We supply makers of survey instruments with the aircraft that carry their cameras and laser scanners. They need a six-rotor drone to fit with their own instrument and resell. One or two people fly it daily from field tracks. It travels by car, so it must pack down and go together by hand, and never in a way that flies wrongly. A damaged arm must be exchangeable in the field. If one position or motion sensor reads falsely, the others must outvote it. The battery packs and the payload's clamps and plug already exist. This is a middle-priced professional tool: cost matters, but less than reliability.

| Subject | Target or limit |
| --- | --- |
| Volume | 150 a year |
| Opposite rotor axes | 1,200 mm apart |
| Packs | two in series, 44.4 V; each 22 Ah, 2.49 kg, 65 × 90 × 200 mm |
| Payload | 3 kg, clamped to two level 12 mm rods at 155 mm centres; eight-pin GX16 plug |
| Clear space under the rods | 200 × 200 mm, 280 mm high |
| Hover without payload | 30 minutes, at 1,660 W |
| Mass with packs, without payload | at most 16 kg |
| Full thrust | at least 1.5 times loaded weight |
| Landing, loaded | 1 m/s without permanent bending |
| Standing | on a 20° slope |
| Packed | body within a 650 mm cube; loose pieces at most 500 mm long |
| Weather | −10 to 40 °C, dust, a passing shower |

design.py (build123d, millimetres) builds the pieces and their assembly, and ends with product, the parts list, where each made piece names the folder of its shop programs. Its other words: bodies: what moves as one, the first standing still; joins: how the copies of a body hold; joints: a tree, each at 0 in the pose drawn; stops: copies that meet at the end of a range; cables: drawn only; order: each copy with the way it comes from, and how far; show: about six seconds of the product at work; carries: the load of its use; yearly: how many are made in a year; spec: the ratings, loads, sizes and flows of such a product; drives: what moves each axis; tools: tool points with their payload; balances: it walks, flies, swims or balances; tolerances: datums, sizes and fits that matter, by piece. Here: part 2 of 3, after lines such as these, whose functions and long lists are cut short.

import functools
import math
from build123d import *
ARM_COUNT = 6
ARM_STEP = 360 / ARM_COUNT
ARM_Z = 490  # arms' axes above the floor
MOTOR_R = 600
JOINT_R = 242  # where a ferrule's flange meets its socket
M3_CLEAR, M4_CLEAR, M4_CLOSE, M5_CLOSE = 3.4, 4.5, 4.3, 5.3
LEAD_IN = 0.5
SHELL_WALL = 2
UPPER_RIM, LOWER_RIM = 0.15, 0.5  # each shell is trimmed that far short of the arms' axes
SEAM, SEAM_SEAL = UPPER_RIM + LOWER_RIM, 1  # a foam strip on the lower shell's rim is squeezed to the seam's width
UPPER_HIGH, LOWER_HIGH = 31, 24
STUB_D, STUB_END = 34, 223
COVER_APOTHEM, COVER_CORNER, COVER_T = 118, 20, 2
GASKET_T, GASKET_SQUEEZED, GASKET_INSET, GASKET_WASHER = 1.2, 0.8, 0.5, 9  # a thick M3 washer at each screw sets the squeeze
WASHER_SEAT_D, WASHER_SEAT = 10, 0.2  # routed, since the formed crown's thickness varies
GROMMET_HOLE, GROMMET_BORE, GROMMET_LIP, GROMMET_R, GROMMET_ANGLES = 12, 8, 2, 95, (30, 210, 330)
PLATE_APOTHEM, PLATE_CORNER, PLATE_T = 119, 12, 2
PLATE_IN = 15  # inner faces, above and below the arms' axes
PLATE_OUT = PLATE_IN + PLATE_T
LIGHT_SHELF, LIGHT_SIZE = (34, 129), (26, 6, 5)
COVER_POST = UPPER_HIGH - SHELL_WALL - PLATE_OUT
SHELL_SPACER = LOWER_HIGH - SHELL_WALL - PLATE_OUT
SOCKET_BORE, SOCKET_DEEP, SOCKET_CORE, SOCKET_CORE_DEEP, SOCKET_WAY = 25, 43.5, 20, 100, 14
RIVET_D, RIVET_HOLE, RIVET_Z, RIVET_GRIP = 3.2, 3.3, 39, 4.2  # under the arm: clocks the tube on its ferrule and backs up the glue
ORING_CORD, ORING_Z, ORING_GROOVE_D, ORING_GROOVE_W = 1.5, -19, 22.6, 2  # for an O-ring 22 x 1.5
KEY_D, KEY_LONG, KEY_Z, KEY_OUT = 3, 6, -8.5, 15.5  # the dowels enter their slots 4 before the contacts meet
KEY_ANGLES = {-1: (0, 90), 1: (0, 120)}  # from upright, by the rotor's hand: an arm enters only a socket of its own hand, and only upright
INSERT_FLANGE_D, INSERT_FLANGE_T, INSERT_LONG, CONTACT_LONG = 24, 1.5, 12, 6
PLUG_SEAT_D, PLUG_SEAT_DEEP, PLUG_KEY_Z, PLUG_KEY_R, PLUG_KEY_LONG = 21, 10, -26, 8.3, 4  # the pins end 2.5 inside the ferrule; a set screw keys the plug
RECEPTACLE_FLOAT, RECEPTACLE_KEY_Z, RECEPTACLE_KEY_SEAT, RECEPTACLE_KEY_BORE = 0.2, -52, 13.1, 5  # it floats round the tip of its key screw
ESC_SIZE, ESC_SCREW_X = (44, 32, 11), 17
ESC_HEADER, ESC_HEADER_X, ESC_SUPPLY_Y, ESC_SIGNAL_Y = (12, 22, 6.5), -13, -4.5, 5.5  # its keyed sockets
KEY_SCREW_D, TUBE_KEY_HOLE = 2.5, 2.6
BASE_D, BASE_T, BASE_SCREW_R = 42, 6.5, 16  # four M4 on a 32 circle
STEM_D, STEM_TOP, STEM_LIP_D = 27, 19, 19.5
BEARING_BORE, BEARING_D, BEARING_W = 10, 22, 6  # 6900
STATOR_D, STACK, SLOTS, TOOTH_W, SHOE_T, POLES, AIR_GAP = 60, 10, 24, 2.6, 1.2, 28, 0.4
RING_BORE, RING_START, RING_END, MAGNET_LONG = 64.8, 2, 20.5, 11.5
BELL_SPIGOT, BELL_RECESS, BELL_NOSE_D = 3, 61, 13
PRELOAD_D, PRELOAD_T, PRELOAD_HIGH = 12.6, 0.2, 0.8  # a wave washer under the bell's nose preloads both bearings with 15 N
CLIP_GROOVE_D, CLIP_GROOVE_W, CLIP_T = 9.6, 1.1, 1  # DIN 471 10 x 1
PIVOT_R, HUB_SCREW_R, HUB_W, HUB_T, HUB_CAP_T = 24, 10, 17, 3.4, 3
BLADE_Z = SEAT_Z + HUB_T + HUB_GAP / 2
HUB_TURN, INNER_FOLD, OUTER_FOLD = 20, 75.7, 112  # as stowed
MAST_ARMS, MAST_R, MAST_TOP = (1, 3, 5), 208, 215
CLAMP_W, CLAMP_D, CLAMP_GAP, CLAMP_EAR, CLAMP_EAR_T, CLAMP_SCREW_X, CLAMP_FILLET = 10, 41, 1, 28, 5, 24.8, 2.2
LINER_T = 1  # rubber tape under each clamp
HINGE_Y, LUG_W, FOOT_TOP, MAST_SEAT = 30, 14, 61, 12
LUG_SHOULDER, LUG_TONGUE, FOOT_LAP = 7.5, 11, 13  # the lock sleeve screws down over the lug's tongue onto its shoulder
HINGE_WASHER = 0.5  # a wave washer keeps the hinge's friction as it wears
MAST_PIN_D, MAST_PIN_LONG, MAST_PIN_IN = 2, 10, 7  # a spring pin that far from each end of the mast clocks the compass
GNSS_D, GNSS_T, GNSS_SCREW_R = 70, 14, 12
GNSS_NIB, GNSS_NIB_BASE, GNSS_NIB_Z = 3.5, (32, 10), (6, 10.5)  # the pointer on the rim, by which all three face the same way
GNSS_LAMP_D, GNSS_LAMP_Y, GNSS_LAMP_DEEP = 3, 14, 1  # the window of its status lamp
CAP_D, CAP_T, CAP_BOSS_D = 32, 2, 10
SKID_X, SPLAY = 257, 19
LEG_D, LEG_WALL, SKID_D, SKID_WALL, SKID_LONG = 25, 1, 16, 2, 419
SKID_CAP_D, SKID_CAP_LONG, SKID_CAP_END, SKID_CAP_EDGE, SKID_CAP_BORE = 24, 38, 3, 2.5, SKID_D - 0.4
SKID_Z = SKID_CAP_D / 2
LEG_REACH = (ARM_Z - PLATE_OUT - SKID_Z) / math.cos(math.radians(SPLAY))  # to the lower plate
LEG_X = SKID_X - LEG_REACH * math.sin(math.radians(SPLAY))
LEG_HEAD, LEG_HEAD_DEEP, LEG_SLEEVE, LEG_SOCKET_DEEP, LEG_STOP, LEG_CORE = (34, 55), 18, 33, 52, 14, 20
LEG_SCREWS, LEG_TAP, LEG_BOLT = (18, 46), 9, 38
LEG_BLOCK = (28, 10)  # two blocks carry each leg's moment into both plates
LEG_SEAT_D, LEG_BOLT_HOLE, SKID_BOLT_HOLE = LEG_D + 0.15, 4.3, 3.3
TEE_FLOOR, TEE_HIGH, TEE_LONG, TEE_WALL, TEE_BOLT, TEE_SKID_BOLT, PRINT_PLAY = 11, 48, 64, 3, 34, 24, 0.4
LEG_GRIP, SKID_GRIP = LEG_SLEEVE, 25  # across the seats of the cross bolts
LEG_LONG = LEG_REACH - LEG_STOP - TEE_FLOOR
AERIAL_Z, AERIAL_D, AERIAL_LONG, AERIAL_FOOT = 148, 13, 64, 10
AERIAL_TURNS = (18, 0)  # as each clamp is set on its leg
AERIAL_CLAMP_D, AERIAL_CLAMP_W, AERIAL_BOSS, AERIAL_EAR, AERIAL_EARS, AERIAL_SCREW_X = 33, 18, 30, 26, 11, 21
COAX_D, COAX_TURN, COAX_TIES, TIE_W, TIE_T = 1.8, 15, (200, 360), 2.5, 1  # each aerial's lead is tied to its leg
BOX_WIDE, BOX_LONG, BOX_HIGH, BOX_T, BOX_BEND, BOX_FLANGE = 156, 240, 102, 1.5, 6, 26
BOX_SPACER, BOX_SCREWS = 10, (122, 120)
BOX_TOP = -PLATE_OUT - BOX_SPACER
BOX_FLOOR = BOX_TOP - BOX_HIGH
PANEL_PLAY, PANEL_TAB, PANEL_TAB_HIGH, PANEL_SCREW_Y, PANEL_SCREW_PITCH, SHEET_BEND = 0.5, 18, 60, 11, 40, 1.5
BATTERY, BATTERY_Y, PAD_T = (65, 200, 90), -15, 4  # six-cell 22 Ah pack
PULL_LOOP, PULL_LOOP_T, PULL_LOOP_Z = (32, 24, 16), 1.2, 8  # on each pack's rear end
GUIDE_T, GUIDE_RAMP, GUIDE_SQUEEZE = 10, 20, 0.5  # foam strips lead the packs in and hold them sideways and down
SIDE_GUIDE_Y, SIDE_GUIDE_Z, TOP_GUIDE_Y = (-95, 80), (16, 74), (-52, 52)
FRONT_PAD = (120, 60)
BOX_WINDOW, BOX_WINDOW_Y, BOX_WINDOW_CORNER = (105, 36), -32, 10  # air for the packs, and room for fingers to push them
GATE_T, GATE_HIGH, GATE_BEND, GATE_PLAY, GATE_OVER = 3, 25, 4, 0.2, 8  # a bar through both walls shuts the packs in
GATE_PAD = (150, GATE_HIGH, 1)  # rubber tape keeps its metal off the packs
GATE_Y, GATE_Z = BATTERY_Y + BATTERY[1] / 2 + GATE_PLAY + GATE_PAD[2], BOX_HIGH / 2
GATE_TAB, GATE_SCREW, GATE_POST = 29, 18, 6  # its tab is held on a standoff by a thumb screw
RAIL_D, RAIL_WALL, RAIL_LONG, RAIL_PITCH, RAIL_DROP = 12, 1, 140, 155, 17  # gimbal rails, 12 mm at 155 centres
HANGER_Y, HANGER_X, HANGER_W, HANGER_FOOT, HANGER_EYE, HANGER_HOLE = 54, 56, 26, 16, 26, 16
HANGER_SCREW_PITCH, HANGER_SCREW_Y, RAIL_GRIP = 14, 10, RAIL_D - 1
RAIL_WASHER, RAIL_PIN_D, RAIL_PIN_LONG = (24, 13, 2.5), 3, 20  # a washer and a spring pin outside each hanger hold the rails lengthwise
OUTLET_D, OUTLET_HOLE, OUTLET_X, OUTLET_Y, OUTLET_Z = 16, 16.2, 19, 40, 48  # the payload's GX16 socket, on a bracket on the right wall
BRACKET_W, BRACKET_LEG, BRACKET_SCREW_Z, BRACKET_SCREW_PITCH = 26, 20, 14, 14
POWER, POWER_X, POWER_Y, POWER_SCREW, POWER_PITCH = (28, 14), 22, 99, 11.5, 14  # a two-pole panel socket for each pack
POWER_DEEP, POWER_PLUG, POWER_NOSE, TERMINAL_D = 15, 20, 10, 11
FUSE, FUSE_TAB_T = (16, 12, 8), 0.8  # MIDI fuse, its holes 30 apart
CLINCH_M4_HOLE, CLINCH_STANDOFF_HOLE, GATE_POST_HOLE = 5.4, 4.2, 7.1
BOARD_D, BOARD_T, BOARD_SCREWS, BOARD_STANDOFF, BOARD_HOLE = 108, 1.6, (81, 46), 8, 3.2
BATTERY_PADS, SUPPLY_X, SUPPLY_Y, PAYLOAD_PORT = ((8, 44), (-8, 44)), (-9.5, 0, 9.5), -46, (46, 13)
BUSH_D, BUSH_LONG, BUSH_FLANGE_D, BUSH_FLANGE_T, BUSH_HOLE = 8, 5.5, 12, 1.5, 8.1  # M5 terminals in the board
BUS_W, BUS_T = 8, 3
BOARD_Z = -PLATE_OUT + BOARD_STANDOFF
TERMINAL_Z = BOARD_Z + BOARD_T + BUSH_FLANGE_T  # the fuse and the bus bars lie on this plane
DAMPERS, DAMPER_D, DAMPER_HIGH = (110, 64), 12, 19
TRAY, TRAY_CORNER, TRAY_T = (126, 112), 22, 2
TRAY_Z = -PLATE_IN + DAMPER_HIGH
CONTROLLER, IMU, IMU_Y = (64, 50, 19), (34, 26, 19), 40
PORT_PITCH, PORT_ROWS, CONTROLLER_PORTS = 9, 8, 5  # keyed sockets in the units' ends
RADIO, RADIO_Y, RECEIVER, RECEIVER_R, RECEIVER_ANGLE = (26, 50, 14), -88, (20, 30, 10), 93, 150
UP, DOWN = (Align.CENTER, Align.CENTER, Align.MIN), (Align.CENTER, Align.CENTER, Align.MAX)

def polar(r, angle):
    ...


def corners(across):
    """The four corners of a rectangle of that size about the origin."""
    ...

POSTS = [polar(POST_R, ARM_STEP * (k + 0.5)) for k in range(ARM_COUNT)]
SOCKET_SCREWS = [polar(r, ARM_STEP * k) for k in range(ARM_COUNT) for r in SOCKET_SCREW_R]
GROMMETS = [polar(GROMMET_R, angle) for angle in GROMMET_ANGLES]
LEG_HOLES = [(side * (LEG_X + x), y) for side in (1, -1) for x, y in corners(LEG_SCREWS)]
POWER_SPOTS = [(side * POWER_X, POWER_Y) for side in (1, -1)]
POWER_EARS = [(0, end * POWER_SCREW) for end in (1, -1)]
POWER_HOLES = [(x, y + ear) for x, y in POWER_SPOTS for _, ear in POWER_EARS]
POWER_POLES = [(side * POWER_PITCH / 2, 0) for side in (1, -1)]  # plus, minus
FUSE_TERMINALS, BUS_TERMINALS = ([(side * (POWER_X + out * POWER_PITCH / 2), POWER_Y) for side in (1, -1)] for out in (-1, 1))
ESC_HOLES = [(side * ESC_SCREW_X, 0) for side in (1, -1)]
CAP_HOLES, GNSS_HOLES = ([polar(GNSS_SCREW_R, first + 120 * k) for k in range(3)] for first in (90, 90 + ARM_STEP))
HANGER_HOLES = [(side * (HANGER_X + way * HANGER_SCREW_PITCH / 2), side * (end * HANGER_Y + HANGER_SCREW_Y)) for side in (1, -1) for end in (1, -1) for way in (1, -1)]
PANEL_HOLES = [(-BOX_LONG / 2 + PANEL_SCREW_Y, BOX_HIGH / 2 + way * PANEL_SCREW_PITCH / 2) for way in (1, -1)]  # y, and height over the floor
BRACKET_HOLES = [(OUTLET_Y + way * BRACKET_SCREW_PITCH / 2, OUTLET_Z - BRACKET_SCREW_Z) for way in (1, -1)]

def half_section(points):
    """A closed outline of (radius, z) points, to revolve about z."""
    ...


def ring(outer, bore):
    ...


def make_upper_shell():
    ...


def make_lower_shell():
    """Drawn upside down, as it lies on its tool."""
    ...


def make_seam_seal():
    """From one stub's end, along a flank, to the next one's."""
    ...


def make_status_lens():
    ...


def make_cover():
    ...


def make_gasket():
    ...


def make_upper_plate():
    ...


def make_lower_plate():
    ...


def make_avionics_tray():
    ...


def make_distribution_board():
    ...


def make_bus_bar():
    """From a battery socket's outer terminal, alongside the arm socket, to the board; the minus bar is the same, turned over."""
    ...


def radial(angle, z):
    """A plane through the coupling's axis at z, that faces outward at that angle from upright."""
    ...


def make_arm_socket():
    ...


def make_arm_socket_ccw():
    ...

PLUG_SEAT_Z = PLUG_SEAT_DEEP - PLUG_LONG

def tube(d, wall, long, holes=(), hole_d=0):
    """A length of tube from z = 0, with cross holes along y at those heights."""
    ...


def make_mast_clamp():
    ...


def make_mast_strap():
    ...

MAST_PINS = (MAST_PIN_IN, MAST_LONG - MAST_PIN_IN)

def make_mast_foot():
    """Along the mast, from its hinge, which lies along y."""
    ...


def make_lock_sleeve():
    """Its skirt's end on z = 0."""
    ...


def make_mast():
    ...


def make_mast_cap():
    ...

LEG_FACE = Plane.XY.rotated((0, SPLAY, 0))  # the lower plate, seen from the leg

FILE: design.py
def make_leg_socket():
    """Along the leg, from where its axis meets the lower plate."""
    with BuildPart() as socket:
        with BuildSketch(Plane.XY.offset(-LEG_HEAD_DEEP)):
            RectangleRounded(*LEG_HEAD, 6)
        extrude(amount=2 * LEG_HEAD_DEEP)
        with BuildSketch(Plane.XY.offset(-LEG_SOCKET_DEEP)):
            RectangleRounded(LEG_SLEEVE, LEG_SLEEVE, 12)
        extrude(amount=LEG_SOCKET_DEEP - LEG_HEAD_DEEP)
        split(bisect_by=LEG_FACE, keep=Keep.BOTTOM)
        Hole(LEG_CORE / 2)
        with Locations((0, 0, -LEG_SOCKET_DEEP)):
            Cylinder(LEG_SEAT_D / 2, LEG_SOCKET_DEEP - LEG_STOP, align=UP, mode=Mode.SUBTRACT)
            Cone(LEG_SEAT_D / 2 + LEAD_IN, LEG_SEAT_D / 2, LEAD_IN, align=UP, mode=Mode.SUBTRACT)
        with Locations(*[LEG_FACE.location * Pos(x, y) for x, y in corners(LEG_SCREWS)]):
            Cylinder(2, LEG_TAP, align=DOWN, mode=Mode.SUBTRACT)  # M4
            Cylinder(1.65, LEG_TAP + 2, align=DOWN, mode=Mode.SUBTRACT)
        with Locations((0, 0, -LEG_BOLT)):
            Cylinder(LEG_BOLT_HOLE / 2, 2 * LEG_SLEEVE, rotation=(90, 0, 0), mode=Mode.SUBTRACT)
    return socket.part


LEG_BLOCK_HOLES = [(side * LEG_SCREWS[0] / 2, 0) for side in (1, -1)]


def make_leg_block():
    with BuildPart() as block:
        with BuildSketch():
            Rectangle(*LEG_BLOCK)
            with Locations(*LEG_BLOCK_HOLES):
                Circle(M4_CLOSE / 2, mode=Mode.SUBTRACT)
        extrude(amount=2 * PLATE_IN)
    return block.part


LEG_CROSS_HOLES = (TEE_BOLT - TEE_FLOOR, LEG_REACH - LEG_BOLT - TEE_FLOOR)
SKID_CROSS_HOLES = (SKID_LONG / 2 + TEE_SKID_BOLT,)


def make_leg():
    return tube(LEG_D, LEG_WALL, LEG_LONG, LEG_CROSS_HOLES, LEG_BOLT_HOLE)


def make_skid():
    return tube(SKID_D, SKID_WALL, SKID_LONG, SKID_CROSS_HOLES, SKID_BOLT_HOLE)


def make_tee():
    leg, skid = LEG_D / 2 + TEE_WALL, SKID_D / 2 + TEE_WALL
    with BuildPart() as tee:
        with BuildSketch(Plane.XY.offset(-2)):
            Circle(skid - 2)
        with BuildSketch(Plane.XY.offset(TEE_FLOOR - 2)):
            Circle(leg)
        loft()
        with Locations((0, 0, TEE_FLOOR - 2)):
            Cylinder(leg, TEE_HIGH - TEE_FLOOR + 2, align=UP)
        Cylinder(skid, TEE_LONG, rotation=(90, 0, 0))
        with Locations((0, 0, TEE_BOLT)):
            Cylinder(5, LEG_GRIP, rotation=(90, 0, 0))  # seats for the bolts
        with Locations((0, -TEE_SKID_BOLT, 0)):
            Cylinder(4, SKID_GRIP, rotation=(0, 90, 0))
            Cylinder(M3_CLEAR / 2, 4 * skid, rotation=(0, 90, 0), mode=Mode.SUBTRACT)
        with Locations((0, 0, TEE_BOLT)):
            Cylinder(M4_CLEAR / 2, 4 * leg, rotation=(90, 0, 0), mode=Mode.SUBTRACT)
        with Locations((0, 0, TEE_FLOOR)):
            Cylinder((LEG_D + PRINT_PLAY) / 2, TEE_HIGH, align=UP, mode=Mode.SUBTRACT)
        Cylinder((SKID_D + PRINT_PLAY) / 2, TEE_LONG, rotation=(90, 0, 0), mode=Mode.SUBTRACT)
    return tee.part


def make_skid_cap():
    """Its closed end on z = 0; the bore is a little tight on the skid."""
    with BuildPart() as cap:
        Cylinder(SKID_CAP_D / 2, SKID_CAP_LONG, align=UP)
        fillet(cap.edges().sort_by(Axis.Z)[0], 4)
        chamfer(cap.edges().sort_by(Axis.Z)[-1], SKID_CAP_EDGE)
        with Locations((0, 0, SKID_CAP_END)):
            Cylinder(SKID_CAP_BORE / 2, SKID_CAP_LONG, align=UP, mode=Mode.SUBTRACT)
    return cap.part


def make_aerial_clamp():
    with BuildPart() as clamp:
        with BuildSketch():
            Circle(AERIAL_CLAMP_D / 2)
            RectangleRounded(AERIAL_EAR, AERIAL_EARS, 2, align=(Align.MIN, Align.CENTER))
        extrude(amount=AERIAL_CLAMP_W / 2, both=True)
        with BuildSketch(Plane.YZ):
            Circle(AERIAL_CLAMP_W / 2 - 1)
        extrude(amount=-AERIAL_BOSS)
        with BuildSketch():
            Circle(LEG_D / 2)
            Rectangle(2 * AERIAL_EAR, 2, align=(Align.MIN, Align.CENTER))  # slit
        extrude(amount=AERIAL_CLAMP_W, both=True, mode=Mode.SUBTRACT)
        with BuildSketch(Plane.YZ.offset(-AERIAL_BOSS)):
            Circle(AERIAL_FOOT / 2 + 0.1)
        extrude(amount=AERIAL_FOOT + 3, mode=Mode.SUBTRACT)
        with Locations((AERIAL_FOOT + 1 - AERIAL_BOSS, 0, 0)):
            Cylinder(1.5, AERIAL_CLAMP_W, align=UP, mode=Mode.SUBTRACT)  # the coaxial lead's way out
        with Locations((AERIAL_SCREW_X, 0, 0)):
            Cylinder(M3_CLEAR / 2, 2 * AERIAL_EARS, rotation=(90, 0, 0), mode=Mode.SUBTRACT)
    return clamp.part


# ---------------------------------------------------------------- battery box


def wall_openings(side):
    """What is cut through the right (1) or the left wall, as y and height."""
    with BuildSketch() as openings:
        with Locations(*PANEL_HOLES, *(BRACKET_HOLES if side > 0 else [])):
            Circle(M3_CLEAR / 2)
        with Locations((BOX_WINDOW_Y, BOX_HIGH / 2)):
            RectangleRounded(*BOX_WINDOW, BOX_WINDOW_CORNER)
        pad = GATE_PAD[2] + GATE_PLAY if side < 0 else 0  # the bar comes in from the left
        with Locations((GATE_Y + (GATE_T - pad) / 2, GATE_Z)):
            RectangleRounded(GATE_T + pad + 2 * GATE_PLAY, GATE_HIGH + 2 * GATE_PLAY, 0.5)
        if side < 0:
            with Locations((GATE_Y + GATE_SCREW, GATE_Z)):
                Circle(GATE_POST_HOLE / 2)
    return openings.sketch


def make_battery_box():
    """A channel with two inward flanges, its underside on z = 0. The break of its edges is cut, but not drawn"""
    with BuildPart() as box:
        with BuildSketch(Plane.XZ):
            with Locations((0, BOX_HIGH / 2)):
                RectangleRounded(BOX_WIDE, BOX_HIGH, BOX_BEND + BOX_T)
                RectangleRounded(BOX_WIDE - 2 * BOX_T, BOX_HIGH - 2 * BOX_T, BOX_BEND, mode=Mode.SUBTRACT)
                Rectangle(BOX_WIDE - 2 * BOX_FLANGE, BOX_HIGH, align=(Align.CENTER, Align.MIN), mode=Mode.SUBTRACT)
        extrude(amount=BOX_LONG / 2, both=True)
        with BuildSketch():
            with Locations(*HANGER_HOLES):
                Circle(M3_CLEAR / 2)
        extrude(amount=BOX_T, mode=Mode.SUBTRACT)
        with Locations(*[(x, y, BOX_HIGH) for x, y in corners(BOX_SCREWS)]):
            Hole(CLINCH_M4_HOLE / 2, BOX_T)
        for side in (1, -1):
            with BuildSketch(Plane.YZ):
                add(wall_openings(side))
            extrude(amount=side * BOX_WIDE, mode=Mode.SUBTRACT)
    return box.part


PANEL_WIDE, PANEL_HIGH = BOX_WIDE - 2 * BOX_T, BOX_HIGH - 2 * BOX_T - 2 * PANEL_PLAY
PANEL_RELIEF = 2


def panel_face():
    """The front panel's flat part, with a relief above and below each tab."""
    with BuildSketch() as outline:
        RectangleRounded(PANEL_WIDE - 2 * PANEL_PLAY, PANEL_HIGH, BOX_BEND)
        with GridLocations(PANEL_WIDE, 0, 2, 1):
            Rectangle(2 * (SHEET_BEND + BOX_T), PANEL_TAB_HIGH + 2 * PANEL_RELIEF, mode=Mode.SUBTRACT)
    return outline.sketch


def make_front_panel():
    """Its outer face on z = 0, tabs toward +z."""
    with BuildPart() as panel:
        extrude(panel_face(), BOX_T)
        with BuildSketch(Plane.XZ):
            with Locations((0, PANEL_TAB)):
                RectangleRounded(PANEL_WIDE, 2 * PANEL_TAB, SHEET_BEND + BOX_T)
                RectangleRounded(PANEL_WIDE - 2 * BOX_T, 2 * (PANEL_TAB - BOX_T), SHEET_BEND, mode=Mode.SUBTRACT)
                Rectangle(2 * PANEL_WIDE, 2 * PANEL_TAB, align=(Align.CENTER, Align.MIN), mode=Mode.SUBTRACT)
        extrude(amount=PANEL_TAB_HIGH / 2, both=True)
        with BuildSketch(Plane.YZ):
            with Locations(*[(way * PANEL_SCREW_PITCH / 2, PANEL_SCREW_Y) for way in (1, -1)]):
                Circle(M3_CLEAR / 2)
        extrude(amount=PANEL_WIDE, both=True, mode=Mode.SUBTRACT)
    return panel.part


def make_battery_pad():
    """Stuck down over the hangers' screw heads, which it keeps off the packs."""
    with BuildPart() as pad:
        with BuildSketch():
            with Locations((0, BATTERY_Y)):
                RectangleRounded(2 * BATTERY[0] - 1, BATTERY[1], 5)
        extrude(amount=PAD_T)
    return pad.part


def make_front_pad():
    with BuildPart() as pad:
        with BuildSketch():
            RectangleRounded(*FRONT_PAD, 5)
        extrude(amount=PAD_T)
    return pad.part


def guide(ends, gap):
    """A strip along y, stuck on by its edge x = 0; it fills that gap, and has a ramp at its rear end."""
    full = gap + GUIDE_SQUEEZE
    with BuildPart() as strip:
        with BuildSketch():
            Polygon((0, ends[0]), (full, ends[0]), (full, ends[1] - GUIDE_RAMP), (gap / 3, ends[1]), (0, ends[1]), align=None)
        extrude(amount=GUIDE_T)
    return strip.part


def make_side_guide():
    return guide(SIDE_GUIDE_Y, BOX_WIDE / 2 - BOX_T - BATTERY[0])


def make_top_guide():
    return guide(TOP_GUIDE_Y, BOX_HIGH - 2 * BOX_T - PAD_T - BATTERY[2])


def angle_section(long, leg, thick, bend):
    """A strip with one right-angle bend, its outer corner on the origin: long along x, leg along y."""
    with BuildSketch() as section:
        RectangleRounded(2 * long, 2 * leg, bend + thick, align=Align.MIN)
        with Locations((thick, thick)):
            RectangleRounded(2 * long, 2 * leg, bend, align=Align.MIN, mode=Mode.SUBTRACT)
        Rectangle(long, leg, align=Align.MIN, mode=Mode.INTERSECT)
    return section.sketch


GATE_X = BOX_T - BOX_WIDE / 2 - GATE_POST - GATE_T  # the tab's outer face
GATE_LONG = BOX_WIDE / 2 + GATE_OVER - GATE_X


def gate_face():
    """The bar from its outer corner, tapered at the tip that finds the slots."""
    with BuildSketch() as outline:
        Rectangle(GATE_LONG, GATE_HIGH, align=(Align.MIN, Align.CENTER))
        chamfer(outline.vertices().group_by(Axis.X)[-1], GATE_OVER / 2)
    return outline.sketch


def make_gate_bar():
    """Along x; the packs bear on z = 0, and its tab stands toward +z."""
    with BuildPart() as bar:
        with BuildSketch(Plane.XZ):
            add(angle_section(GATE_LONG, GATE_TAB, GATE_T, GATE_BEND))
        extrude(amount=GATE_HIGH / 2, both=True)
        extrude(gate_face(), GATE_TAB, mode=Mode.INTERSECT)
        with Locations((0, 0, GATE_SCREW)):
            Cylinder(M4_CLEAR / 2, 4 * GATE_T, rotation=(0, 90, 0), mode=Mode.SUBTRACT)
    return bar.part


BRACKET_LONG = OUTLET_X + BRACKET_W / 2


def bracket_face():
    with BuildSketch() as outline:
        Rectangle(OUTLET_X, BRACKET_W, align=(Align.MIN, Align.CENTER))
        with Locations((OUTLET_X, 0)):
            Circle(BRACKET_W / 2)
            Circle(OUTLET_HOLE / 2, mode=Mode.SUBTRACT)
    return outline.sketch


def make_outlet_bracket():
    """Drawn upside down: its shelf on z = 0, its leg against the wall x = 0."""
    with BuildPart() as bracket:
        with BuildSketch(Plane.XZ):
            add(angle_section(BRACKET_LONG, BRACKET_LEG, BOX_T, SHEET_BEND))
        extrude(amount=BRACKET_W / 2, both=True)
        extrude(bracket_face(), BRACKET_LEG, mode=Mode.INTERSECT)
        with Locations(*[(0, way * BRACKET_SCREW_PITCH / 2, BRACKET_SCREW_Z) for way in (1, -1)]):
            Cylinder(M3_CLEAR / 2, 4 * BOX_T, rotation=(0, 90, 0), mode=Mode.SUBTRACT)
    return bracket.part


HANGER_REACH = RAIL_PITCH / 2 - HANGER_X


def hanger_leg():
    """The hanging part, x across the aircraft and y up from the box's underside."""
    root = SHEET_BEND + BOX_T
    with BuildSketch() as outline:
        Polygon((-HANGER_W / 2, -root), (-HANGER_W / 2, -root - 3), (HANGER_REACH, -RAIL_DROP - HANGER_EYE / 2), (HANGER_REACH, HANGER_EYE / 2 - RAIL_DROP),
                (HANGER_W / 2, HANGER_EYE / 2 - RAIL_DROP), (HANGER_W / 2, -root), align=None)
        with Locations((HANGER_REACH, -RAIL_DROP)):
            Circle(HANGER_EYE / 2)
            Circle(HANGER_HOLE / 2, mode=Mode.SUBTRACT)
    return outline.sketch


def make_rail_hanger():
    """Its foot under z = 0 toward +y, its leg in the plane y = 0."""
    root = SHEET_BEND + BOX_T
    with BuildPart() as hanger:
        with BuildSketch(Plane.YZ):
            RectangleRounded(2 * HANGER_FOOT, 2 * HANGER_FOOT, root, align=(Align.MIN, Align.MAX))
            with Locations((BOX_T, -BOX_T)):
                RectangleRounded(2 * HANGER_FOOT, 2 * HANGER_FOOT, SHEET_BEND, align=(Align.MIN, Align.MAX), mode=Mode.SUBTRACT)
            Rectangle(HANGER_FOOT, root, align=(Align.MIN, Align.MAX), mode=Mode.INTERSECT)
        extrude(amount=HANGER_W / 2, both=True)
        with BuildSketch(Plane.XZ):
            add(hanger_leg())
        extrude(amount=-BOX_T)
        with Locations(*[(way * HANGER_SCREW_PITCH / 2, HANGER_SCREW_Y) for way in (1, -1)]):
            Hole(M3_CLEAR / 2)
    return hanger.part


RAIL_STOP = HANGER_Y + BOX_T / 2 + GROMMET_LIP  # from a rail's middle to the outer face of each grommet
RAIL_PIN_OUT = RAIL_WASHER[2] + RAIL_PIN_D / 2
RAIL_CROSS_HOLES = [RAIL_LONG / 2 + end * (RAIL_STOP + RAIL_PIN_OUT) for end in (1, -1)]


def make_payload_rail():
    return tube(RAIL_D, RAIL_WALL, RAIL_LONG, RAIL_CROSS_HOLES, RAIL_PIN_D)


# ---------------------------------------------------------------- bought units


def make_stator_stack():
    with BuildPart() as stack:
        with BuildSketch(Plane.XY.offset(BASE_T)):
            add(ring(STATOR_D, STATOR_D - 2 * SHOE_T))
            with PolarLocations(STATOR_D / 2, SLOTS, 180 / SLOTS):
                Rectangle(4 * SHOE_T, 1.6, mode=Mode.SUBTRACT)  # slot openings
            with PolarLocations((BASE_D + STATOR_D - SHOE_T) / 4, SLOTS):
                Rectangle((STATOR_D - BASE_D) / 2, TOOTH_W)
            add(ring(BASE_D, STEM_D))
        extrude(amount=STACK)
    return stack.part


def make_stator_winding():
    inner, outer, build = BASE_D / 2 + 0.4, STATOR_D / 2 - SHOE_T - 0.3, 1.3
    with BuildPart() as winding:
        with BuildSketch(Plane.YZ.offset(inner)):
            with Locations((0, BASE_T + STACK / 2)):
                RectangleRounded(TOOTH_W + 2 * build, STACK + 3 * build, build)
                Rectangle(TOOTH_W, STACK, mode=Mode.SUBTRACT)
        coil = extrude(amount=outer - inner, mode=Mode.PRIVATE)
        with PolarLocations(0, SLOTS):
            add(coil)
        with BuildSketch(Plane.XY.offset(BASE_T - build)):
            add(ring(2 * outer - 2, 2 * outer - 7))  # links between the coils, and the star point
        extrude(amount=-1.5 * build)
    return winding.part


def make_magnets():
    bore = STATOR_D + 2 * AIR_GAP
    with BuildPart() as magnets:
        with BuildSketch(Plane.XY.offset(RING_END - BELL_SPIGOT)):
            add(ring(RING_BORE - 0.06, bore))
            with PolarLocations(bore / 2, POLES):
                Rectangle(3, 1, mode=Mode.SUBTRACT)  # between the poles
        extrude(amount=-MAGNET_LONG)
    return magnets.part


def make_bearing_inner():
    with BuildPart() as inner:
        extrude(ring(13.8, BEARING_BORE), BEARING_W)
        chamfer(inner.edges().filter_by(GeomType.CIRCLE).group_by(SortBy.RADIUS)[0], 0.3)
    return inner.part


def make_bearing_outer():
    """With its balls and recessed shields."""
    with BuildPart() as outer:
        extrude(ring(BEARING_D, 18.6), BEARING_W)
        chamfer(outer.edges().filter_by(GeomType.CIRCLE).group_by(SortBy.RADIUS)[-1], 0.3)
        with BuildSketch(Plane.XY.offset(0.3)):
            add(ring(18.6, 13.9))
        extrude(amount=BEARING_W - 0.6)
    return outer.part


def make_circlip():
    inner, lug, back, gap, wide = CLIP_GROOVE_D / 2, 3.3, 1.8, 2.4, 3
    across = (gap + wide) / 2
    with BuildPart() as clip:
        with BuildSketch():
            with Locations((0, 0.2 * back)):
                Circle(inner + 0.8 * back)
            with Locations((-across, -0.6 * inner), (across, -0.6 * inner)):
                Rectangle(wide, inner + lug, align=(Align.CENTER, Align.MAX))
            Circle(inner + lug, mode=Mode.INTERSECT)
            Circle(inner, mode=Mode.SUBTRACT)
            Rectangle(gap, inner + 2 * lug, align=(Align.CENTER, Align.MAX), mode=Mode.SUBTRACT)
            with Locations((-across, -6), (across, -6)):
                Circle(0.75, mode=Mode.SUBTRACT)  # for the pliers
        extrude(amount=CLIP_T)
    return clip.part


def make_preload_washer():
    """Three waves, at its working height."""
    wave = (PRELOAD_HIGH - PRELOAD_T) / 2
    rims = [Edge.make_spline([(*polar(d / 2, a), wave + wave * math.cos(math.radians(3 * a))) for a in range(0, 360, 10)], periodic=True) for d in (BEARING_BORE + 0.1, PRELOAD_D)]
    with BuildPart() as washer:
        extrude(Face.make_surface_from_curves(*rims), PRELOAD_T, dir=(0, 0, 1))
    return washer.part


def make_speed_controller():
    """Its header has an XT30 and a signal socket toward +x, and a three-pole socket for the phases toward +y."""
    middle = ESC_SIZE[2] + ESC_HEADER[2] / 2
    with BuildPart() as esc:
        with BuildSketch():
            RectangleRounded(*ESC_SIZE[:2], 4)
        extrude(amount=ESC_SIZE[2])
        chamfer(esc.edges().group_by(Axis.Z)[-1], 1)
        with Locations((ESC_HEADER_X, 0, middle)):
            Box(*ESC_HEADER)
            for x, y, size in ((ESC_HEADER[0] / 2, ESC_SUPPLY_Y, (2, 10.2)), (ESC_HEADER[0] / 2, ESC_SIGNAL_Y, (2, 7)), (0, ESC_HEADER[1] / 2, (9, 2))):
                with Locations((x, y)):
                    Box(*size, 5, mode=Mode.SUBTRACT)
        with Locations(*ESC_HOLES):
            Cylinder(1.5, 5, align=UP, mode=Mode.SUBTRACT)
    return esc.part


CONTACTS = [(3.5, [(3, 4.5), (3, -4.5)]), (1, [(-5, 1.5), (-5, -1.5)])]  # the power pair and the signal pair
RECEPTACLE_NOSE = SOCKET_DEEP + PLUG_SEAT_Z - INSERT_FLANGE_T - RECEPTACLE_FLOAT


def make_arm_plug():
    """Its flange and pins above z = 0, its keyed shank below."""
    with BuildPart() as plug:
        Cylinder(SOCKET_CORE / 2 - 0.05, INSERT_LONG, align=DOWN)
        Cylinder(PLUG_SEAT_D / 2 - 0.05, INSERT_FLANGE_T, align=UP)
        for d, spots in CONTACTS:
            with Locations(*[(x, y, INSERT_FLANGE_T) for x, y in spots]):
                Cylinder(d / 2, CONTACT_LONG, align=UP)
        chamfer(plug.edges().group_by(Axis.Z)[-1], 0.3)
        with Locations(radial(0, PLUG_SEAT_Z - PLUG_KEY_Z).offset(PLUG_KEY_R)):
            Cylinder(1.55, SOCKET_CORE, align=UP, mode=Mode.SUBTRACT)
    return plug.part


def make_arm_receptacle():
    """Its nose, above z = 0, centres itself in the ferrule before the pins meet their funnels."""
    with BuildPart() as receptacle:
        Cylinder(SOCKET_CORE / 2 - RECEPTACLE_FLOAT, INSERT_LONG, align=DOWN)
        Cylinder(INSERT_FLANGE_D / 2, INSERT_FLANGE_T, align=UP)
        Cylinder(PLUG_SEAT_D / 2 - RECEPTACLE_FLOAT, RECEPTACLE_NOSE, align=UP)
        chamfer(receptacle.edges().sort_by(Axis.Z)[-1], 1)
        for d, spots in CONTACTS:
            with Locations(*[(x, y, RECEPTACLE_NOSE) for x, y in spots]):
                CounterSinkHole(d / 2 + 0.03, d / 2 + 0.6, CONTACT_LONG + 1, 60)
        with Locations(radial(0, RECEPTACLE_KEY_Z + SOCKET_DEEP).offset(SOCKET_CORE / 2 - 2.5)):
            Cylinder(KEY_SCREW_D / 2 + RECEPTACLE_FLOAT, SOCKET_CORE, align=UP, mode=Mode.SUBTRACT)
    return receptacle.part


def power_key(tight=0):
    with BuildSketch() as outline:
        Rectangle(POWER[0] - 2 + tight, POWER[1] - 2 + tight)
        chamfer(outline.vertices().group_by(Axis.X)[-1], 3)  # goes in one way only
    return outline.sketch


TERMINAL_HIGH, TERMINAL_TAP = TERMINAL_Z + PLATE_IN, 10


def make_battery_socket():
    with BuildPart() as socket:
        with BuildSketch():
            RectangleRounded(POWER[0] + 2, POWER[1] + 2, 3)
            SlotCenterToCenter(2 * POWER_SCREW, 7, rotation=90)
            with Locations(*POWER_EARS):
                Circle(1.25, mode=Mode.SUBTRACT)
        extrude(amount=3)
        with BuildSketch():
            RectangleRounded(*POWER, 1.5)
        extrude(amount=-POWER_DEEP)
        with BuildSketch(Plane.XY.offset(-POWER_DEEP)):
            add(power_key())
        extrude(amount=POWER_NOSE + 1, mode=Mode.SUBTRACT)
        with Locations(*[(x, y, TERMINAL_HIGH) for x, y in POWER_POLES]):
            Cylinder(TERMINAL_D / 2, TERMINAL_HIGH, align=DOWN)
            Cylinder(2.5, TERMINAL_TAP, align=DOWN, mode=Mode.SUBTRACT)
    return socket.part


def make_battery_plug():
    with BuildPart() as plug:
        with BuildSketch():
            RectangleRounded(*POWER, 1.5)
        extrude(amount=-POWER_PLUG)
        extrude(power_key(0.06), POWER_NOSE)
    return plug.part


def make_main_fuse():
    """Its tabs lie on z = 0."""
    pitch = 2 * FUSE_TERMINALS[0][0]
    with BuildPart() as fuse:
        with BuildSketch():
            SlotCenterToCenter(pitch, TERMINAL_D)
            with GridLocations(pitch, 0, 2, 1):
                Circle(M5_CLOSE / 2, mode=Mode.SUBTRACT)
        extrude(amount=FUSE_TAB_T)
        with Locations((0, 0, FUSE_TAB_T / 2)):
            Box(*FUSE)
    return fuse.part


def make_board_terminal():
    with BuildPart() as terminal:
        Cylinder(BUSH_FLANGE_D / 2, BUSH_FLANGE_T, align=UP)
        Cylinder(BUSH_D / 2, BUSH_LONG, align=DOWN)
        Hole(2.5)
    return terminal.part


OUTLET_FRONT, OUTLET_BACK = 11.5, 22


def make_payload_socket():
    """Its flange's face on z = 0, its threaded mouth toward +z, its boot behind."""
    outside = [(0, -OUTLET_BACK), (4, -OUTLET_BACK), (OUTLET_D / 2, -10), (OUTLET_D / 2, -2.5), (9.5, -2.5), (9.5, 0), (OUTLET_D / 2, 0), (OUTLET_D / 2, OUTLET_FRONT - 0.4),
               (OUTLET_D / 2 - 0.4, OUTLET_FRONT), (6.6, OUTLET_FRONT), (6.6, 2), (5.5, 2), (5.5, OUTLET_FRONT - 1), (0, OUTLET_FRONT - 1)]
    with BuildPart() as socket:
        revolve(half_section(outside), Axis.Z)
        with Locations((0, 0, OUTLET_FRONT - 1)):
            Hole(0.55, 7)
            with PolarLocations(3.8, 7):
                Hole(0.55, 7)
    return socket.part


def make_payload_socket_nut():
    with BuildPart() as nut:
        with BuildSketch():
            RegularPolygon(9, 6, major_radius=False)
            Circle(OUTLET_D / 2, mode=Mode.SUBTRACT)
        extrude(amount=2)
    return nut.part


def module(size, ports=0, rows=1):
    """A cased unit standing on z = 0, with that many keyed sockets in each end."""
    with BuildPart() as case:
        with BuildSketch():
            RectangleRounded(*size[:2], min(size[:2]) / 8)
        extrude(amount=size[2])
        chamfer(case.edges().group_by(Axis.Z)[-1], size[2] / 12)
        if ports:
            with Locations(*[(0, 0, (size[2] + PORT_ROWS * (2 * row + 1 - rows)) / 2) for row in range(rows)]), GridLocations(size[0], PORT_PITCH, 2, ports):
                Box(2, 7, 4.5, mode=Mode.SUBTRACT)
    return case.part

def make_gnss_antenna():
    with BuildPart() as antenna:
        with BuildSketch(Plane.XZ):
            with BuildLine():
                Polyline((GNSS_D / 2 - 5, GNSS_T - 2), (GNSS_D / 2 - 4.4, GNSS_T - 2.8), (GNSS_D / 2 - 3, GNSS_T - 2.8))
                RadiusArc((GNSS_D / 2 - 3, GNSS_T - 2.8), (GNSS_D / 2, GNSS_T - 5.8), 3)
                RadiusArc((GNSS_D / 2, GNSS_T - 5.8), (GNSS_D / 2 - 8, 0), 9)
                Polyline((GNSS_D / 2 - 8, 0), (0, 0), (0, GNSS_T))
                TangentArc((0, GNSS_T), (GNSS_D / 2 - 5, GNSS_T - 2), tangent=(1, 0))
            make_face()
        revolve(axis=Axis.Z)
        with BuildSketch(Plane.XY.offset(GNSS_NIB_Z[0])) as nib:
            tip, wide, back = GNSS_D / 2 + GNSS_NIB, GNSS_NIB_BASE[0] / 2, GNSS_NIB_BASE[1]
            Polygon((0, tip), (-wide, tip - back), (wide, tip - back), align=None)
            fillet(nib.vertices().sort_by(Axis.Y)[-1], GNSS_NIB)
        extrude(amount=GNSS_NIB_Z[1] - GNSS_NIB_Z[0])
        with Locations((0, GNSS_LAMP_Y, GNSS_T)):
            Hole(GNSS_LAMP_D / 2, GNSS_LAMP_DEEP)
        with Locations(*GNSS_HOLES):
            Cylinder(1.5, 5, align=UP, mode=Mode.SUBTRACT)
    return antenna.part


def make_aerial():
    with BuildPart() as aerial:
        Cylinder(AERIAL_D / 2, AERIAL_LONG, align=UP)
        fillet(aerial.edges().sort_by(Axis.Z)[-1], 3)
        Cylinder(AERIAL_FOOT / 2, AERIAL_FOOT - 1, align=DOWN)
    return aerial.part


def make_cable_tie():
    """Round a leg and the lead that lies on its -x side."""
    lead = COAX_D / 2 + 0.1
    with BuildPart() as tie:
        with BuildSketch():
            for more, mode in ((TIE_T, Mode.ADD), (0, Mode.SUBTRACT)):
                Circle(LEG_D / 2 + more, mode=mode)
                with Locations((-LEG_D / 2, 0)):
                    SlotCenterToCenter(2 * lead, 2 * (lead + more), mode=mode)
            with Locations((0, LEG_D / 2 + TIE_T / 2)):
                Rectangle(4, 3.5, align=(Align.CENTER, Align.MIN))  # its head
        extrude(amount=TIE_W / 2, both=True)
    return tie.part


def make_battery():
    wide, out, high = PULL_LOOP
    with BuildPart() as pack:
        Box(*BATTERY, align=UP)
        fillet(pack.edges().filter_by(Axis.Y), 4)
        with BuildSketch(Plane.XY.offset(PULL_LOOP_Z)):
            with Locations((0, BATTERY[1] / 2)):
                RectangleRounded(wide, 2 * out, wide / 3)
                RectangleRounded(wide - 2 * PULL_LOOP_T, 2 * (out - PULL_LOOP_T), wide / 3 - PULL_LOOP_T, mode=Mode.SUBTRACT)
        extrude(amount=high)
    return pack.part


def make_gate_pad():
    with BuildPart() as pad:
        Box(*GATE_PAD, align=UP)
    return pad.part


def make_damper():
    r = DAMPER_D / 2
    with BuildPart() as damper:
        revolve(half_section([(0, 5), (1.5, 5), (1.5, 0), (r, 0), (r, 6), (r - 2, DAMPER_HIGH / 2), (r, DAMPER_HIGH - 6), (r, DAMPER_HIGH),
                              (1.5, DAMPER_HIGH), (1.5, DAMPER_HIGH - 5), (0, DAMPER_HIGH - 5)]), Axis.Z)
    return damper.part


def grommet(hole, bore, panel):
    """The panel lies from z = 0 down to -panel."""
    with BuildPart() as rubber:
        with Locations((0, 0, GROMMET_LIP / 2), (0, 0, -panel - GROMMET_LIP / 2)):
            Cylinder(hole / 2 + 1.5, GROMMET_LIP)
        fillet(rubber.edges().filter_by(GeomType.CIRCLE), 0.8)
        Cylinder(hole / 2, panel, align=DOWN)
        Hole(bore / 2)
    return rubber.part


def o_ring(inner, outer):
    """Midway between the two faces that squeeze it."""
    with BuildPart() as seal:
        Torus((inner + outer) / 4, ORING_CORD / 2)
    return seal.part


HEADS = {("ISO4762", 3): (5.5, 3, 2.5), ("ISO4762", 4): (7, 4, 3),
         ("ISO7380", 2.5): (4.7, 1.4, 1.5), ("ISO7380", 3): (5.7, 1.65, 2), ("ISO7380", 4): (7.6, 2.2, 2.5), ("ISO7380", 5): (9.5, 2.75, 3)}


@functools.cache
def screw(standard, d, long):
    head, high, key = HEADS[standard, d]
    with BuildPart() as bolt:
        with BuildSketch(Plane.XZ):
            with BuildLine():
                Polyline((0.27 * head, high), (0, high), (0, -long), (0.38 * d, -long), (d / 2, 0.12 * d - long), (d / 2, 0), (head / 2, 0), (head / 2, 0.15 * high))
                if standard == "ISO7380":
                    RadiusArc((head / 2, 0.15 * high), (0.27 * head, high), -0.55 * head)
                else:
                    Polyline((head / 2, 0.15 * high), (head / 2, 0.9 * high), (0.45 * head, high), (0.27 * head, high))
            make_face()
        revolve(axis=Axis.Z)
        with BuildSketch(Plane.XY.offset(high)):
            RegularPolygon(key / 2, 6, major_radius=False)
        extrude(amount=-0.55 * high, mode=Mode.SUBTRACT)
    return bolt.part


def make_set_screw():
    """M3, its top face on z = 0."""
    with BuildPart() as grub:
        Cylinder(1.5, PLUG_KEY_LONG, align=DOWN)
        chamfer(grub.edges().sort_by(Axis.Z)[0], 0.35)
        with BuildSketch():
            RegularPolygon(0.75, 6, major_radius=False)
        extrude(amount=-1.5, mode=Mode.SUBTRACT)
    return grub.part


def make_thumb_screw():
    """M4 x 8, with a collar under its knurled head."""
    with BuildPart() as knob:
        with Locations((0, 0, 6)):
            Cylinder(8, 3.5, align=UP)
        chamfer(knob.edges().filter_by(GeomType.CIRCLE), 0.4)
        with PolarLocations(8, 24):
            Box(0.6, 0.6, 20, rotation=(0, 0, 45), mode=Mode.SUBTRACT)
        Cylinder(4, 6, align=UP)
        Cylinder(2, 8, align=DOWN)
        chamfer(knob.edges().sort_by(Axis.Z)[0], 0.4)
    return knob.part


def make_blind_rivet():
    """As set, with the stump of its mandrel; the head above z = 0."""
    r, back = RIVET_D / 2, -RIVET_GRIP
    with BuildPart() as rivet:
        with BuildSketch(Plane.XZ):
            with BuildLine():
                Polyline((1, 1.3), (1, 0.4), (0, 0.4), (0, back - 4.4), (1.5, back - 4.4), (1.7, back - 3.2), (2.3, back - 1.3), (2.3, back - 0.6), (r, back), (r, 0), (3.35, 0), (3.35, 0.45))
                RadiusArc((3.35, 0.45), (1, 1.3), -6)
            make_face()
        revolve(axis=Axis.Z)
    return rivet.part


def spring_pin(d, long):
    """ISO 8752, about its middle."""
    with BuildPart() as pin:
        Cylinder(d / 2, long)
        chamfer(pin.edges().filter_by(GeomType.CIRCLE), 0.1 * d)
        Hole(0.3 * d)
        Box(0.12 * d, d, long, align=(Align.CENTER, Align.MAX, Align.CENTER), mode=Mode.SUBTRACT)
    return pin.part


@functools.cache
def lock_nut(d):
    flats, body, high = {3: (5.5, 2.4, 4), 4: (7, 3.2, 5)}[d]
    with BuildPart() as nut:
        with BuildSketch():
            RegularPolygon(flats / 2, 6, major_radius=False)
        extrude(amount=body)
        with Locations((0, 0, body)):
            Cone(0.47 * flats, 0.4 * flats, high - body, align=UP)
        Hole(d / 2)
    return nut.part


def standoff(long, depth, stud=0):
    """M3, 5.5 across flats: tapped at both ends, or with a stud below."""
    with BuildPart() as post:
        with BuildSketch():
            RegularPolygon(2.75, 6, major_radius=False, rotation=30)
        extrude(amount=long)
        with Locations((0, 0, long)):
            Cylinder(1.5, depth, align=DOWN, mode=Mode.SUBTRACT)
        if stud:
            Cylinder(1.5, stud, align=DOWN)
        else:
            Cylinder(1.5, depth, align=UP, mode=Mode.SUBTRACT)
    return post.part


def bush(outer, bore, long):
    with BuildPart() as plain:
        extrude(ring(outer, bore), long)
    return plain.part


def make_clinch_nut():
    with BuildPart() as nut:
        Cylinder(3.95, 2, align=UP)
        Cylinder(CLINCH_M4_HOLE / 2, 0.9, align=DOWN)
        Hole(2)
    return nut.part


def make_dowel():
    with BuildPart() as dowel:
        Cylinder(KEY_D / 2, KEY_LONG, align=UP)
        chamfer(dowel.edges().filter_by(GeomType.CIRCLE), 0.3)
    return dowel.part


# ---------------------------------------------------------------- places

FLIP = Rot(180, 0, 0)
TO_X = Rot(0, 90, 0)  # z along +x, -x up
ACROSS_ARM = Plane.YZ.location  # x across the arm, y up, z along it
CENTRE = Pos(0, 0, ARM_Z)
ARMS = [CENTRE * Rot(0, 0, ARM_STEP * k) for k in range(ARM_COUNT)]
HANDS = [1 if k % 2 else -1 for k in range(ARM_COUNT)]  # 1 turns anticlockwise, seen from above
JOINTS = [arm * Pos(JOINT_R, 0, 0) * TO_X for arm in ARMS]
DOWELS = [joint * radial(angle, KEY_Z).location for joint, hand in zip(JOINTS, HANDS) for angle in KEY_ANGLES[hand]]
PODS = [arm * Pos(MOTOR_R, 0, 0) for arm in ARMS]
ROTORS = [pod * Rot(0, 0, 180 + hand * (90 - HUB_TURN)) for pod, hand in zip(PODS, HANDS)]
PIVOTS = [[rotor * Rot(0, 0, half) * Pos(PIVOT_R, 0, 0) for half in (0, 180)] for rotor in ROTORS]
BLADES = [[pivot * Pos(0, 0, BLADE_Z) * Rot(0, 0, hand * fold) for pivot, fold in zip(pair, (-INNER_FOLD, OUTER_FOLD))] for pair, hand in zip(PIVOTS, HANDS)]
ALL_PIVOTS = [pivot for pair in PIVOTS for pivot in pair]
CLAMPS = [ARMS[k] * Pos(MAST_R, 0, 0) * ACROSS_ARM for k in MAST_ARMS]
HINGES = [clamp * Pos(0, HINGE_Y, 0) for clamp in CLAMPS]
MASTS = [ARMS[k] * Pos(MAST_R, 0, 0) for k in MAST_ARMS]
MAST_HEADS = [mast * Pos(0, 0, MAST_TOP - GNSS_T) for mast in MASTS]
ANTENNAS = [Pos(head.position) for head in MAST_HEADS]
SIDES = [Rot(0, 0, 0), Rot(0, 0, 180)]
LEGS = [side * Pos(SKID_X, 0, SKID_Z) * Rot(0, -SPLAY, 0) for side in SIDES]
SKIDS = [leg * Rot(90, 0, 0) * Pos(0, 0, -SKID_LONG / 2) for leg in LEGS]
AERIALS = [leg * Pos(0, 0, AERIAL_Z) * Rot(0, 0, turn) for leg, turn in zip(LEGS, AERIAL_TURNS)]
COAX_RUNS = [leg * Rot(0, 0, side * COAX_TURN) for leg, side in zip(LEGS, (1, -1))]
SKID_TIP = SKID_LONG / 2 + SKID_CAP_END
BOX = CENTRE * Pos(0, 0, BOX_FLOOR)
HANGERS = [BOX * side * Pos(HANGER_X, end * HANGER_Y, 0) for side in SIDES for end in (1, -1)]
TO_Y, FROM_Y = Rot(-90, 0, 0), Rot(90, 0, 0)  # z along +y, and along -y
COVER_Z = UPPER_HIGH + GASKET_SQUEEZED
TRAY_TOP = TRAY_Z + TRAY_T
RECEIVER_PLACE = CENTRE * Rot(0, 0, RECEIVER_ANGLE) * Pos(RECEIVER_R, 0, -PLATE_IN)
PANEL_BOLTS = [BOX * Pos(side * BOX_WIDE / 2, y, z) * Rot(0, side * 90, 0) for side in (1, -1) for y, z in PANEL_HOLES]
SIDE_GUIDES = [BOX * Pos(0, 0, z + GUIDE_T / 2) * Rot(0, turn, 0) * Pos(BOX_T - BOX_WIDE / 2, 0, -GUIDE_T / 2) for turn in (180, 0) for z in SIDE_GUIDE_Z]
TOP_GUIDES = [BOX * Pos(side * (BOX_WIDE / 2 - BOX_FLANGE + GUIDE_T / 2) - GUIDE_T / 2, 0, BOX_HIGH - BOX_T) * TO_X for side in (1, -1)]
PACKS = [BOX * Pos(side * BATTERY[0] / 2, BATTERY_Y, BOX_T + PAD_T) for side in (1, -1)]
GATE = BOX * Pos(GATE_X, GATE_Y, GATE_Z) * TO_Y
GATE_BOLT = GATE * Pos(0, 0, GATE_SCREW) * Rot(0, -90, 0)
BRACKET = BOX * Pos(BOX_WIDE / 2, OUTLET_Y, OUTLET_Z) * FLIP
BRACKET_BOLTS = [BOX * Pos(BOX_WIDE / 2 + BOX_T, y, z) * TO_X for y, z in BRACKET_HOLES]
RAILS = [BOX * side * Pos(RAIL_PITCH / 2, BOX_T / 2, -RAIL_DROP) for side in SIDES]
RAIL_ENDS = [rail * end * Pos(0, 0, RAIL_STOP) for rail in RAILS for end in (TO_Y, FROM_Y)]
LEG_BOLTS = [leg * Pos(0, 0, z) * FROM_Y * Pos(0, 0, LEG_GRIP / 2) for leg in LEGS for z in (TEE_BOLT, LEG_REACH - LEG_BOLT)]
SKID_BOLTS = [leg * Pos(SKID_GRIP / 2, -TEE_SKID_BOLT, 0) * TO_X for leg in LEGS]
AERIAL_BOLTS = [clamp * Pos(AERIAL_SCREW_X, -AERIAL_EARS / 2, 0) * FROM_Y for clamp in AERIALS]


def at(spots, z, on=CENTRE):
    return [on * Pos(x, y, z) for x, y in spots]


def copies(piece, places, then=Location()):
    return [place * then * piece for place in places]


if __name__ == "__main__":
    assembly = Compound(children=[
        CENTRE * Pos(0, 0, -PLATE_OUT) * make_lower_plate(),  # Lower plate-1
        CENTRE * Pos(0, 0, PLATE_IN) * make_upper_plate(),  # Upper plate-1
        CENTRE * make_upper_shell(),  # Upper shell-1
        CENTRE * FLIP * make_lower_shell(),  # Lower shell-1
        *copies(make_seam_seal(), ARMS, Pos(0, 0, (SEAM - SEAM_SEAL) / 2 - 2 * LOWER_RIM)),  # Seam seal
        CENTRE * make_status_lens(),  # Status lens-1
        CENTRE * Pos(0, 0, UPPER_HIGH) * make_gasket(),  # Gasket-1
        *copies(bush(GASKET_WASHER, 3.2, WASHER_SEAT + GASKET_SQUEEZED), at(POSTS, UPPER_HIGH - WASHER_SEAT)),  # Cover washer
        CENTRE * Pos(0, 0, COVER_Z) * make_cover(),  # Cover-1
        *copies(screw("ISO7380", 3, 8), at(POSTS, COVER_Z + COVER_T)),  # Cover screw
        *copies(standoff(COVER_POST, 6, 6), at(POSTS, PLATE_OUT)),  # Cover post
        *copies(standoff(2 * PLATE_IN, 8), at(POSTS, -PLATE_IN)),  # Plate post
        *copies(bush(6, 3.2, SHELL_SPACER), at(POSTS, -PLATE_OUT - SHELL_SPACER)),  # Shell spacer
        *copies(screw("ISO7380", 3, 16), at(POSTS, -LOWER_HIGH), FLIP),  # Shell screw
        *copies(grommet(GROMMET_HOLE, GROMMET_BORE, SHELL_WALL), at(GROMMETS, -LOWER_HIGH), FLIP),  # Shell grommet
        *copies(grommet(GROMMET_HOLE, GROMMET_BORE, PLATE_T), at(GROMMETS, -PLATE_IN)),  # Plate grommet
        *copies(make_arm_socket(), JOINTS[0::2]),  # Arm socket
        *copies(make_arm_socket_ccw(), JOINTS[1::2]),  # Arm socket CCW
        *copies(screw("ISO7380", 4, 8), at(SOCKET_SCREWS, -PLATE_OUT), FLIP),  # Lower socket screw
        *copies(screw("ISO7380", 4, 8), at(SOCKET_SCREWS, PLATE_OUT)),  # Upper socket screw
        *copies(make_arm_receptacle(), JOINTS, Pos(0, 0, -SOCKET_DEEP)),  # Arm receptacle
        *copies(screw("ISO7380", KEY_SCREW_D, 5), JOINTS, radial(0, RECEPTACLE_KEY_Z).offset(RECEPTACLE_KEY_SEAT).location),  # Receptacle screw
        *copies(bush(CLINCH_STANDOFF_HOLE, 3, BOARD_STANDOFF), at(corners(BOARD_SCREWS), -PLATE_OUT)),  # Board standoff
        CENTRE * Pos(0, 0, BOARD_Z) * make_distribution_board(),  # Distribution board-1
        *copies(make_board_terminal(), at(BATTERY_PADS, BOARD_Z + BOARD_T)),  # Board terminal
        *copies(screw("ISO7380", 3, 6), at(corners(BOARD_SCREWS), BOARD_Z + BOARD_T)),  # Board screw
        *copies(make_damper(), at(corners(DAMPERS), -PLATE_IN)),  # Damper
        *copies(screw("ISO7380", 3, 6), at(corners(DAMPERS), -PLATE_OUT), FLIP),  # Damper screw
        CENTRE * Pos(0, 0, TRAY_Z) * make_avionics_tray(),  # Avionics tray-1
        *copies(screw("ISO7380", 3, 6), at(corners(DAMPERS), TRAY_TOP)),  # Tray screw
        CENTRE * Pos(0, 0, TRAY_TOP) * module(CONTROLLER, CONTROLLER_PORTS, 2),  # Flight controller-1
        *copies(module(IMU, 1), at([(0, IMU_Y), (0, -IMU_Y)], TRAY_TOP)),  # Inertial unit
        CENTRE * Pos(0, RADIO_Y, -PLATE_IN) * Rot(0, 0, 90) * module(RADIO, 4),  # Data radio-1
        RECEIVER_PLACE * module(RECEIVER, 2),  # Control receiver-1
        CENTRE * Pos(0, LIGHT_SIZE[1] / 2 + 1 - LIGHT_SHELF[1], PLATE_OUT) * module(LIGHT_SIZE),  # Status light-1
        *copies(make_battery_socket(), at(POWER_SPOTS, -PLATE_IN)),  # Battery socket
        *copies(screw("ISO7380", 2.5, 5), at(POWER_HOLES, -PLATE_OUT), FLIP),  # Battery socket screw
        *copies(make_battery_plug(), at(POWER_SPOTS, -PLATE_IN - POWER_DEEP)),  # Battery plug
        CENTRE * Pos(0, POWER_Y, TERMINAL_Z) * make_main_fuse(),  # Main fuse-1
        *copies(screw("ISO7380", 5, 10), at(FUSE_TERMINALS, TERMINAL_Z + FUSE_TAB_T)),  # Fuse screw
        *copies(make_bus_bar(), [CENTRE * Pos(0, 0, TERMINAL_Z + BUS_T / 2) * Rot(0, turn, 0) for turn in (0, 180)], Pos(0, 0, -BUS_T / 2)),  # Bus bar
        *copies(screw("ISO7380", 5, 10), at([*BUS_TERMINALS, *BATTERY_PADS], TERMINAL_Z + BUS_T)),  # Bus bar screw
        BOX * make_battery_box(),  # Battery box-1
        *copies(make_clinch_nut(), at(corners(BOX_SCREWS), BOX_TOP - BOX_T), FLIP),  # Box nut
        *copies(bush(8, 4.3, BOX_SPACER), at(corners(BOX_SCREWS), BOX_TOP)),  # Box spacer
        *copies(screw("ISO4762", 4, 16), at(corners(BOX_SCREWS), -PLATE_IN)),  # Box screw
        BOX * Pos(0, -BOX_LONG / 2, BOX_HIGH / 2) * TO_Y * make_front_panel(),  # Front panel-1
        *copies(screw("ISO7380", 3, 8), PANEL_BOLTS),  # Panel screw
        *copies(lock_nut(3), PANEL_BOLTS, Pos(0, 0, -2 * BOX_T) * FLIP),  # Panel nut
        BOX * Pos(0, 0, BOX_T) * make_battery_pad(),  # Battery pad-1
        BOX * Pos(0, BOX_T - BOX_LONG / 2, BOX_HIGH / 2) * TO_Y * make_front_pad(),  # Front pad-1
        *copies(make_side_guide(), SIDE_GUIDES),  # Side guide
        *copies(make_top_guide(), TOP_GUIDES),  # Top guide
        *copies(make_battery(), PACKS),  # Battery
        GATE * make_gate_bar(),  # Gate bar-1
        BOX * Pos(0, GATE_Y, GATE_Z) * FROM_Y * make_gate_pad(),  # Gate pad-1
        GATE_BOLT * Pos(0, 0, -GATE_T - GATE_POST) * bush(GATE_POST_HOLE, 4, GATE_POST),  # Gate standoff-1
        GATE_BOLT * make_thumb_screw(),  # Gate screw-1
        BRACKET * make_outlet_bracket(),  # Outlet bracket-1
        *copies(screw("ISO7380", 3, 8), BRACKET_BOLTS),  # Bracket screw
        *copies(lock_nut(3), BRACKET_BOLTS, Pos(0, 0, -2 * BOX_T) * FLIP),  # Bracket nut
        BRACKET * Pos(OUTLET_X, 0, 0) * make_payload_socket(),  # Payload socket-1
        BRACKET * Pos(OUTLET_X, 0, BOX_T) * make_payload_socket_nut(),  # Payload socket nut-1
        *copies(make_rail_hanger(), HANGERS),  # Rail hanger
        *copies(screw("ISO7380", 3, 8), at(HANGER_HOLES, BOX_T, BOX)),  # Hanger screw
        *copies(lock_nut(3), at(HANGER_HOLES, -BOX_T, BOX), FLIP),  # Hanger nut
        *copies(grommet(HANGER_HOLE, RAIL_GRIP, BOX_T), HANGERS, Pos(HANGER_REACH, 0, -RAIL_DROP) * FROM_Y),  # Rail grommet
        *copies(make_payload_rail(), RAILS, Pos(0, RAIL_LONG / 2, 0) * FROM_Y * Rot(0, 0, 90)),  # Payload rail
        *copies(bush(*RAIL_WASHER), RAIL_ENDS),  # Rail washer
        *copies(spring_pin(RAIL_PIN_D, RAIL_PIN_LONG), RAIL_ENDS, Pos(0, 0, RAIL_PIN_OUT) * TO_X),  # Rail pin
        *copies(make_leg_socket(), LEGS, Pos(0, 0, LEG_REACH)),  # Leg socket
        *copies(make_leg_block(), at(corners((2 * LEG_X, LEG_SCREWS[1])), -PLATE_IN)),  # Leg block
        *copies(screw("ISO4762", 4, 40), at(LEG_HOLES, PLATE_OUT)),  # Leg socket screw
        *copies(make_leg(), LEGS, Pos(0, 0, TEE_FLOOR)),  # Leg
        *copies(make_tee(), LEGS),  # Tee
        *copies(screw("ISO4762", 4, 40), LEG_BOLTS),  # Leg bolt
        *copies(lock_nut(4), LEG_BOLTS, Pos(0, 0, -LEG_GRIP) * FLIP),  # Leg nut
        *copies(make_skid(), SKIDS, Rot(0, 0, 90)),  # Skid
        *copies(screw("ISO7380", 3, 30), SKID_BOLTS),  # Skid bolt
        *copies(lock_nut(3), SKID_BOLTS, Pos(0, 0, -SKID_GRIP) * FLIP),  # Skid nut
        *copies(make_skid_cap(), [Pos(side * SKID_X, -SKID_TIP, SKID_Z) for side in (1, -1)], TO_Y),  # Front skid cap
        *copies(make_skid_cap(), [Pos(side * SKID_X, SKID_TIP, SKID_Z) for side in (1, -1)], FROM_Y),  # Rear skid cap
        *copies(make_aerial_clamp(), AERIALS),  # Aerial clamp
        *copies(screw("ISO4762", 3, 16), AERIAL_BOLTS),  # Aerial screw
        *copies(lock_nut(3), AERIAL_BOLTS, Pos(0, 0, -AERIAL_EARS) * FLIP),  # Aerial nut
        *copies(make_aerial(), AERIALS, Pos(-AERIAL_BOSS, 0, 0) * Rot(0, -90, 0)),  # Aerial
        *copies(make_cable_tie(), [run * Pos(0, 0, z) for run in COAX_RUNS for z in COAX_TIES]),  # Cable tie
        *copies(bush(STUB_D + 2 * LINER_T, STUB_D, CLAMP_W), CLAMPS, Pos(0, 0, -CLAMP_W / 2)),  # Clamp liner
        *copies(make_mast_clamp(), CLAMPS),  # Mast clamp
        *copies(make_mast_strap(), CLAMPS, FLIP),  # Mast strap
        *copies(screw("ISO4762", 3, 12), [mast * Pos(0, side * CLAMP_SCREW_X, CLAMP_GAP / 2 + CLAMP_EAR_T) for mast in MASTS for side in (1, -1)]),  # Mast clamp screw
        *copies(make_mast_foot(), HINGES, TO_Y),  # Mast foot
        *copies(make_lock_sleeve(), MASTS, Pos(0, 0, HINGE_Y + LUG_SHOULDER)),  # Lock sleeve
        *copies(bush(9, M4_CLOSE, HINGE_WASHER), HINGES, Pos(0, 0, -CLAMP_W / 2) * FLIP),  # Hinge washer
        *copies(screw("ISO4762", 4, 18), HINGES, Pos(0, 0, -CLAMP_W / 2 - HINGE_WASHER) * FLIP),  # Hinge screw
        *copies(lock_nut(4), HINGES, Pos(0, 0, CLAMP_W / 2)),  # Hinge nut
        *copies(make_mast(), MASTS, Pos(0, 0, FOOT_TOP - MAST_SEAT) * Rot(0, 0, 90)),  # Mast
        *copies(spring_pin(MAST_PIN_D, MAST_PIN_LONG), [mast * Pos(0, 0, FOOT_TOP - MAST_SEAT + z) for mast in MASTS for z in MAST_PINS], TO_X),  # Mast pin
        *copies(make_mast_cap(), MAST_HEADS),  # Mast cap
        *copies(make_gnss_antenna(), ANTENNAS),  # GNSS antenna
        *copies(screw("ISO7380", 3, 6), [spot for head in MAST_HEADS for spot in at(CAP_HOLES, -CAP_T, head)], FLIP),  # Antenna screw
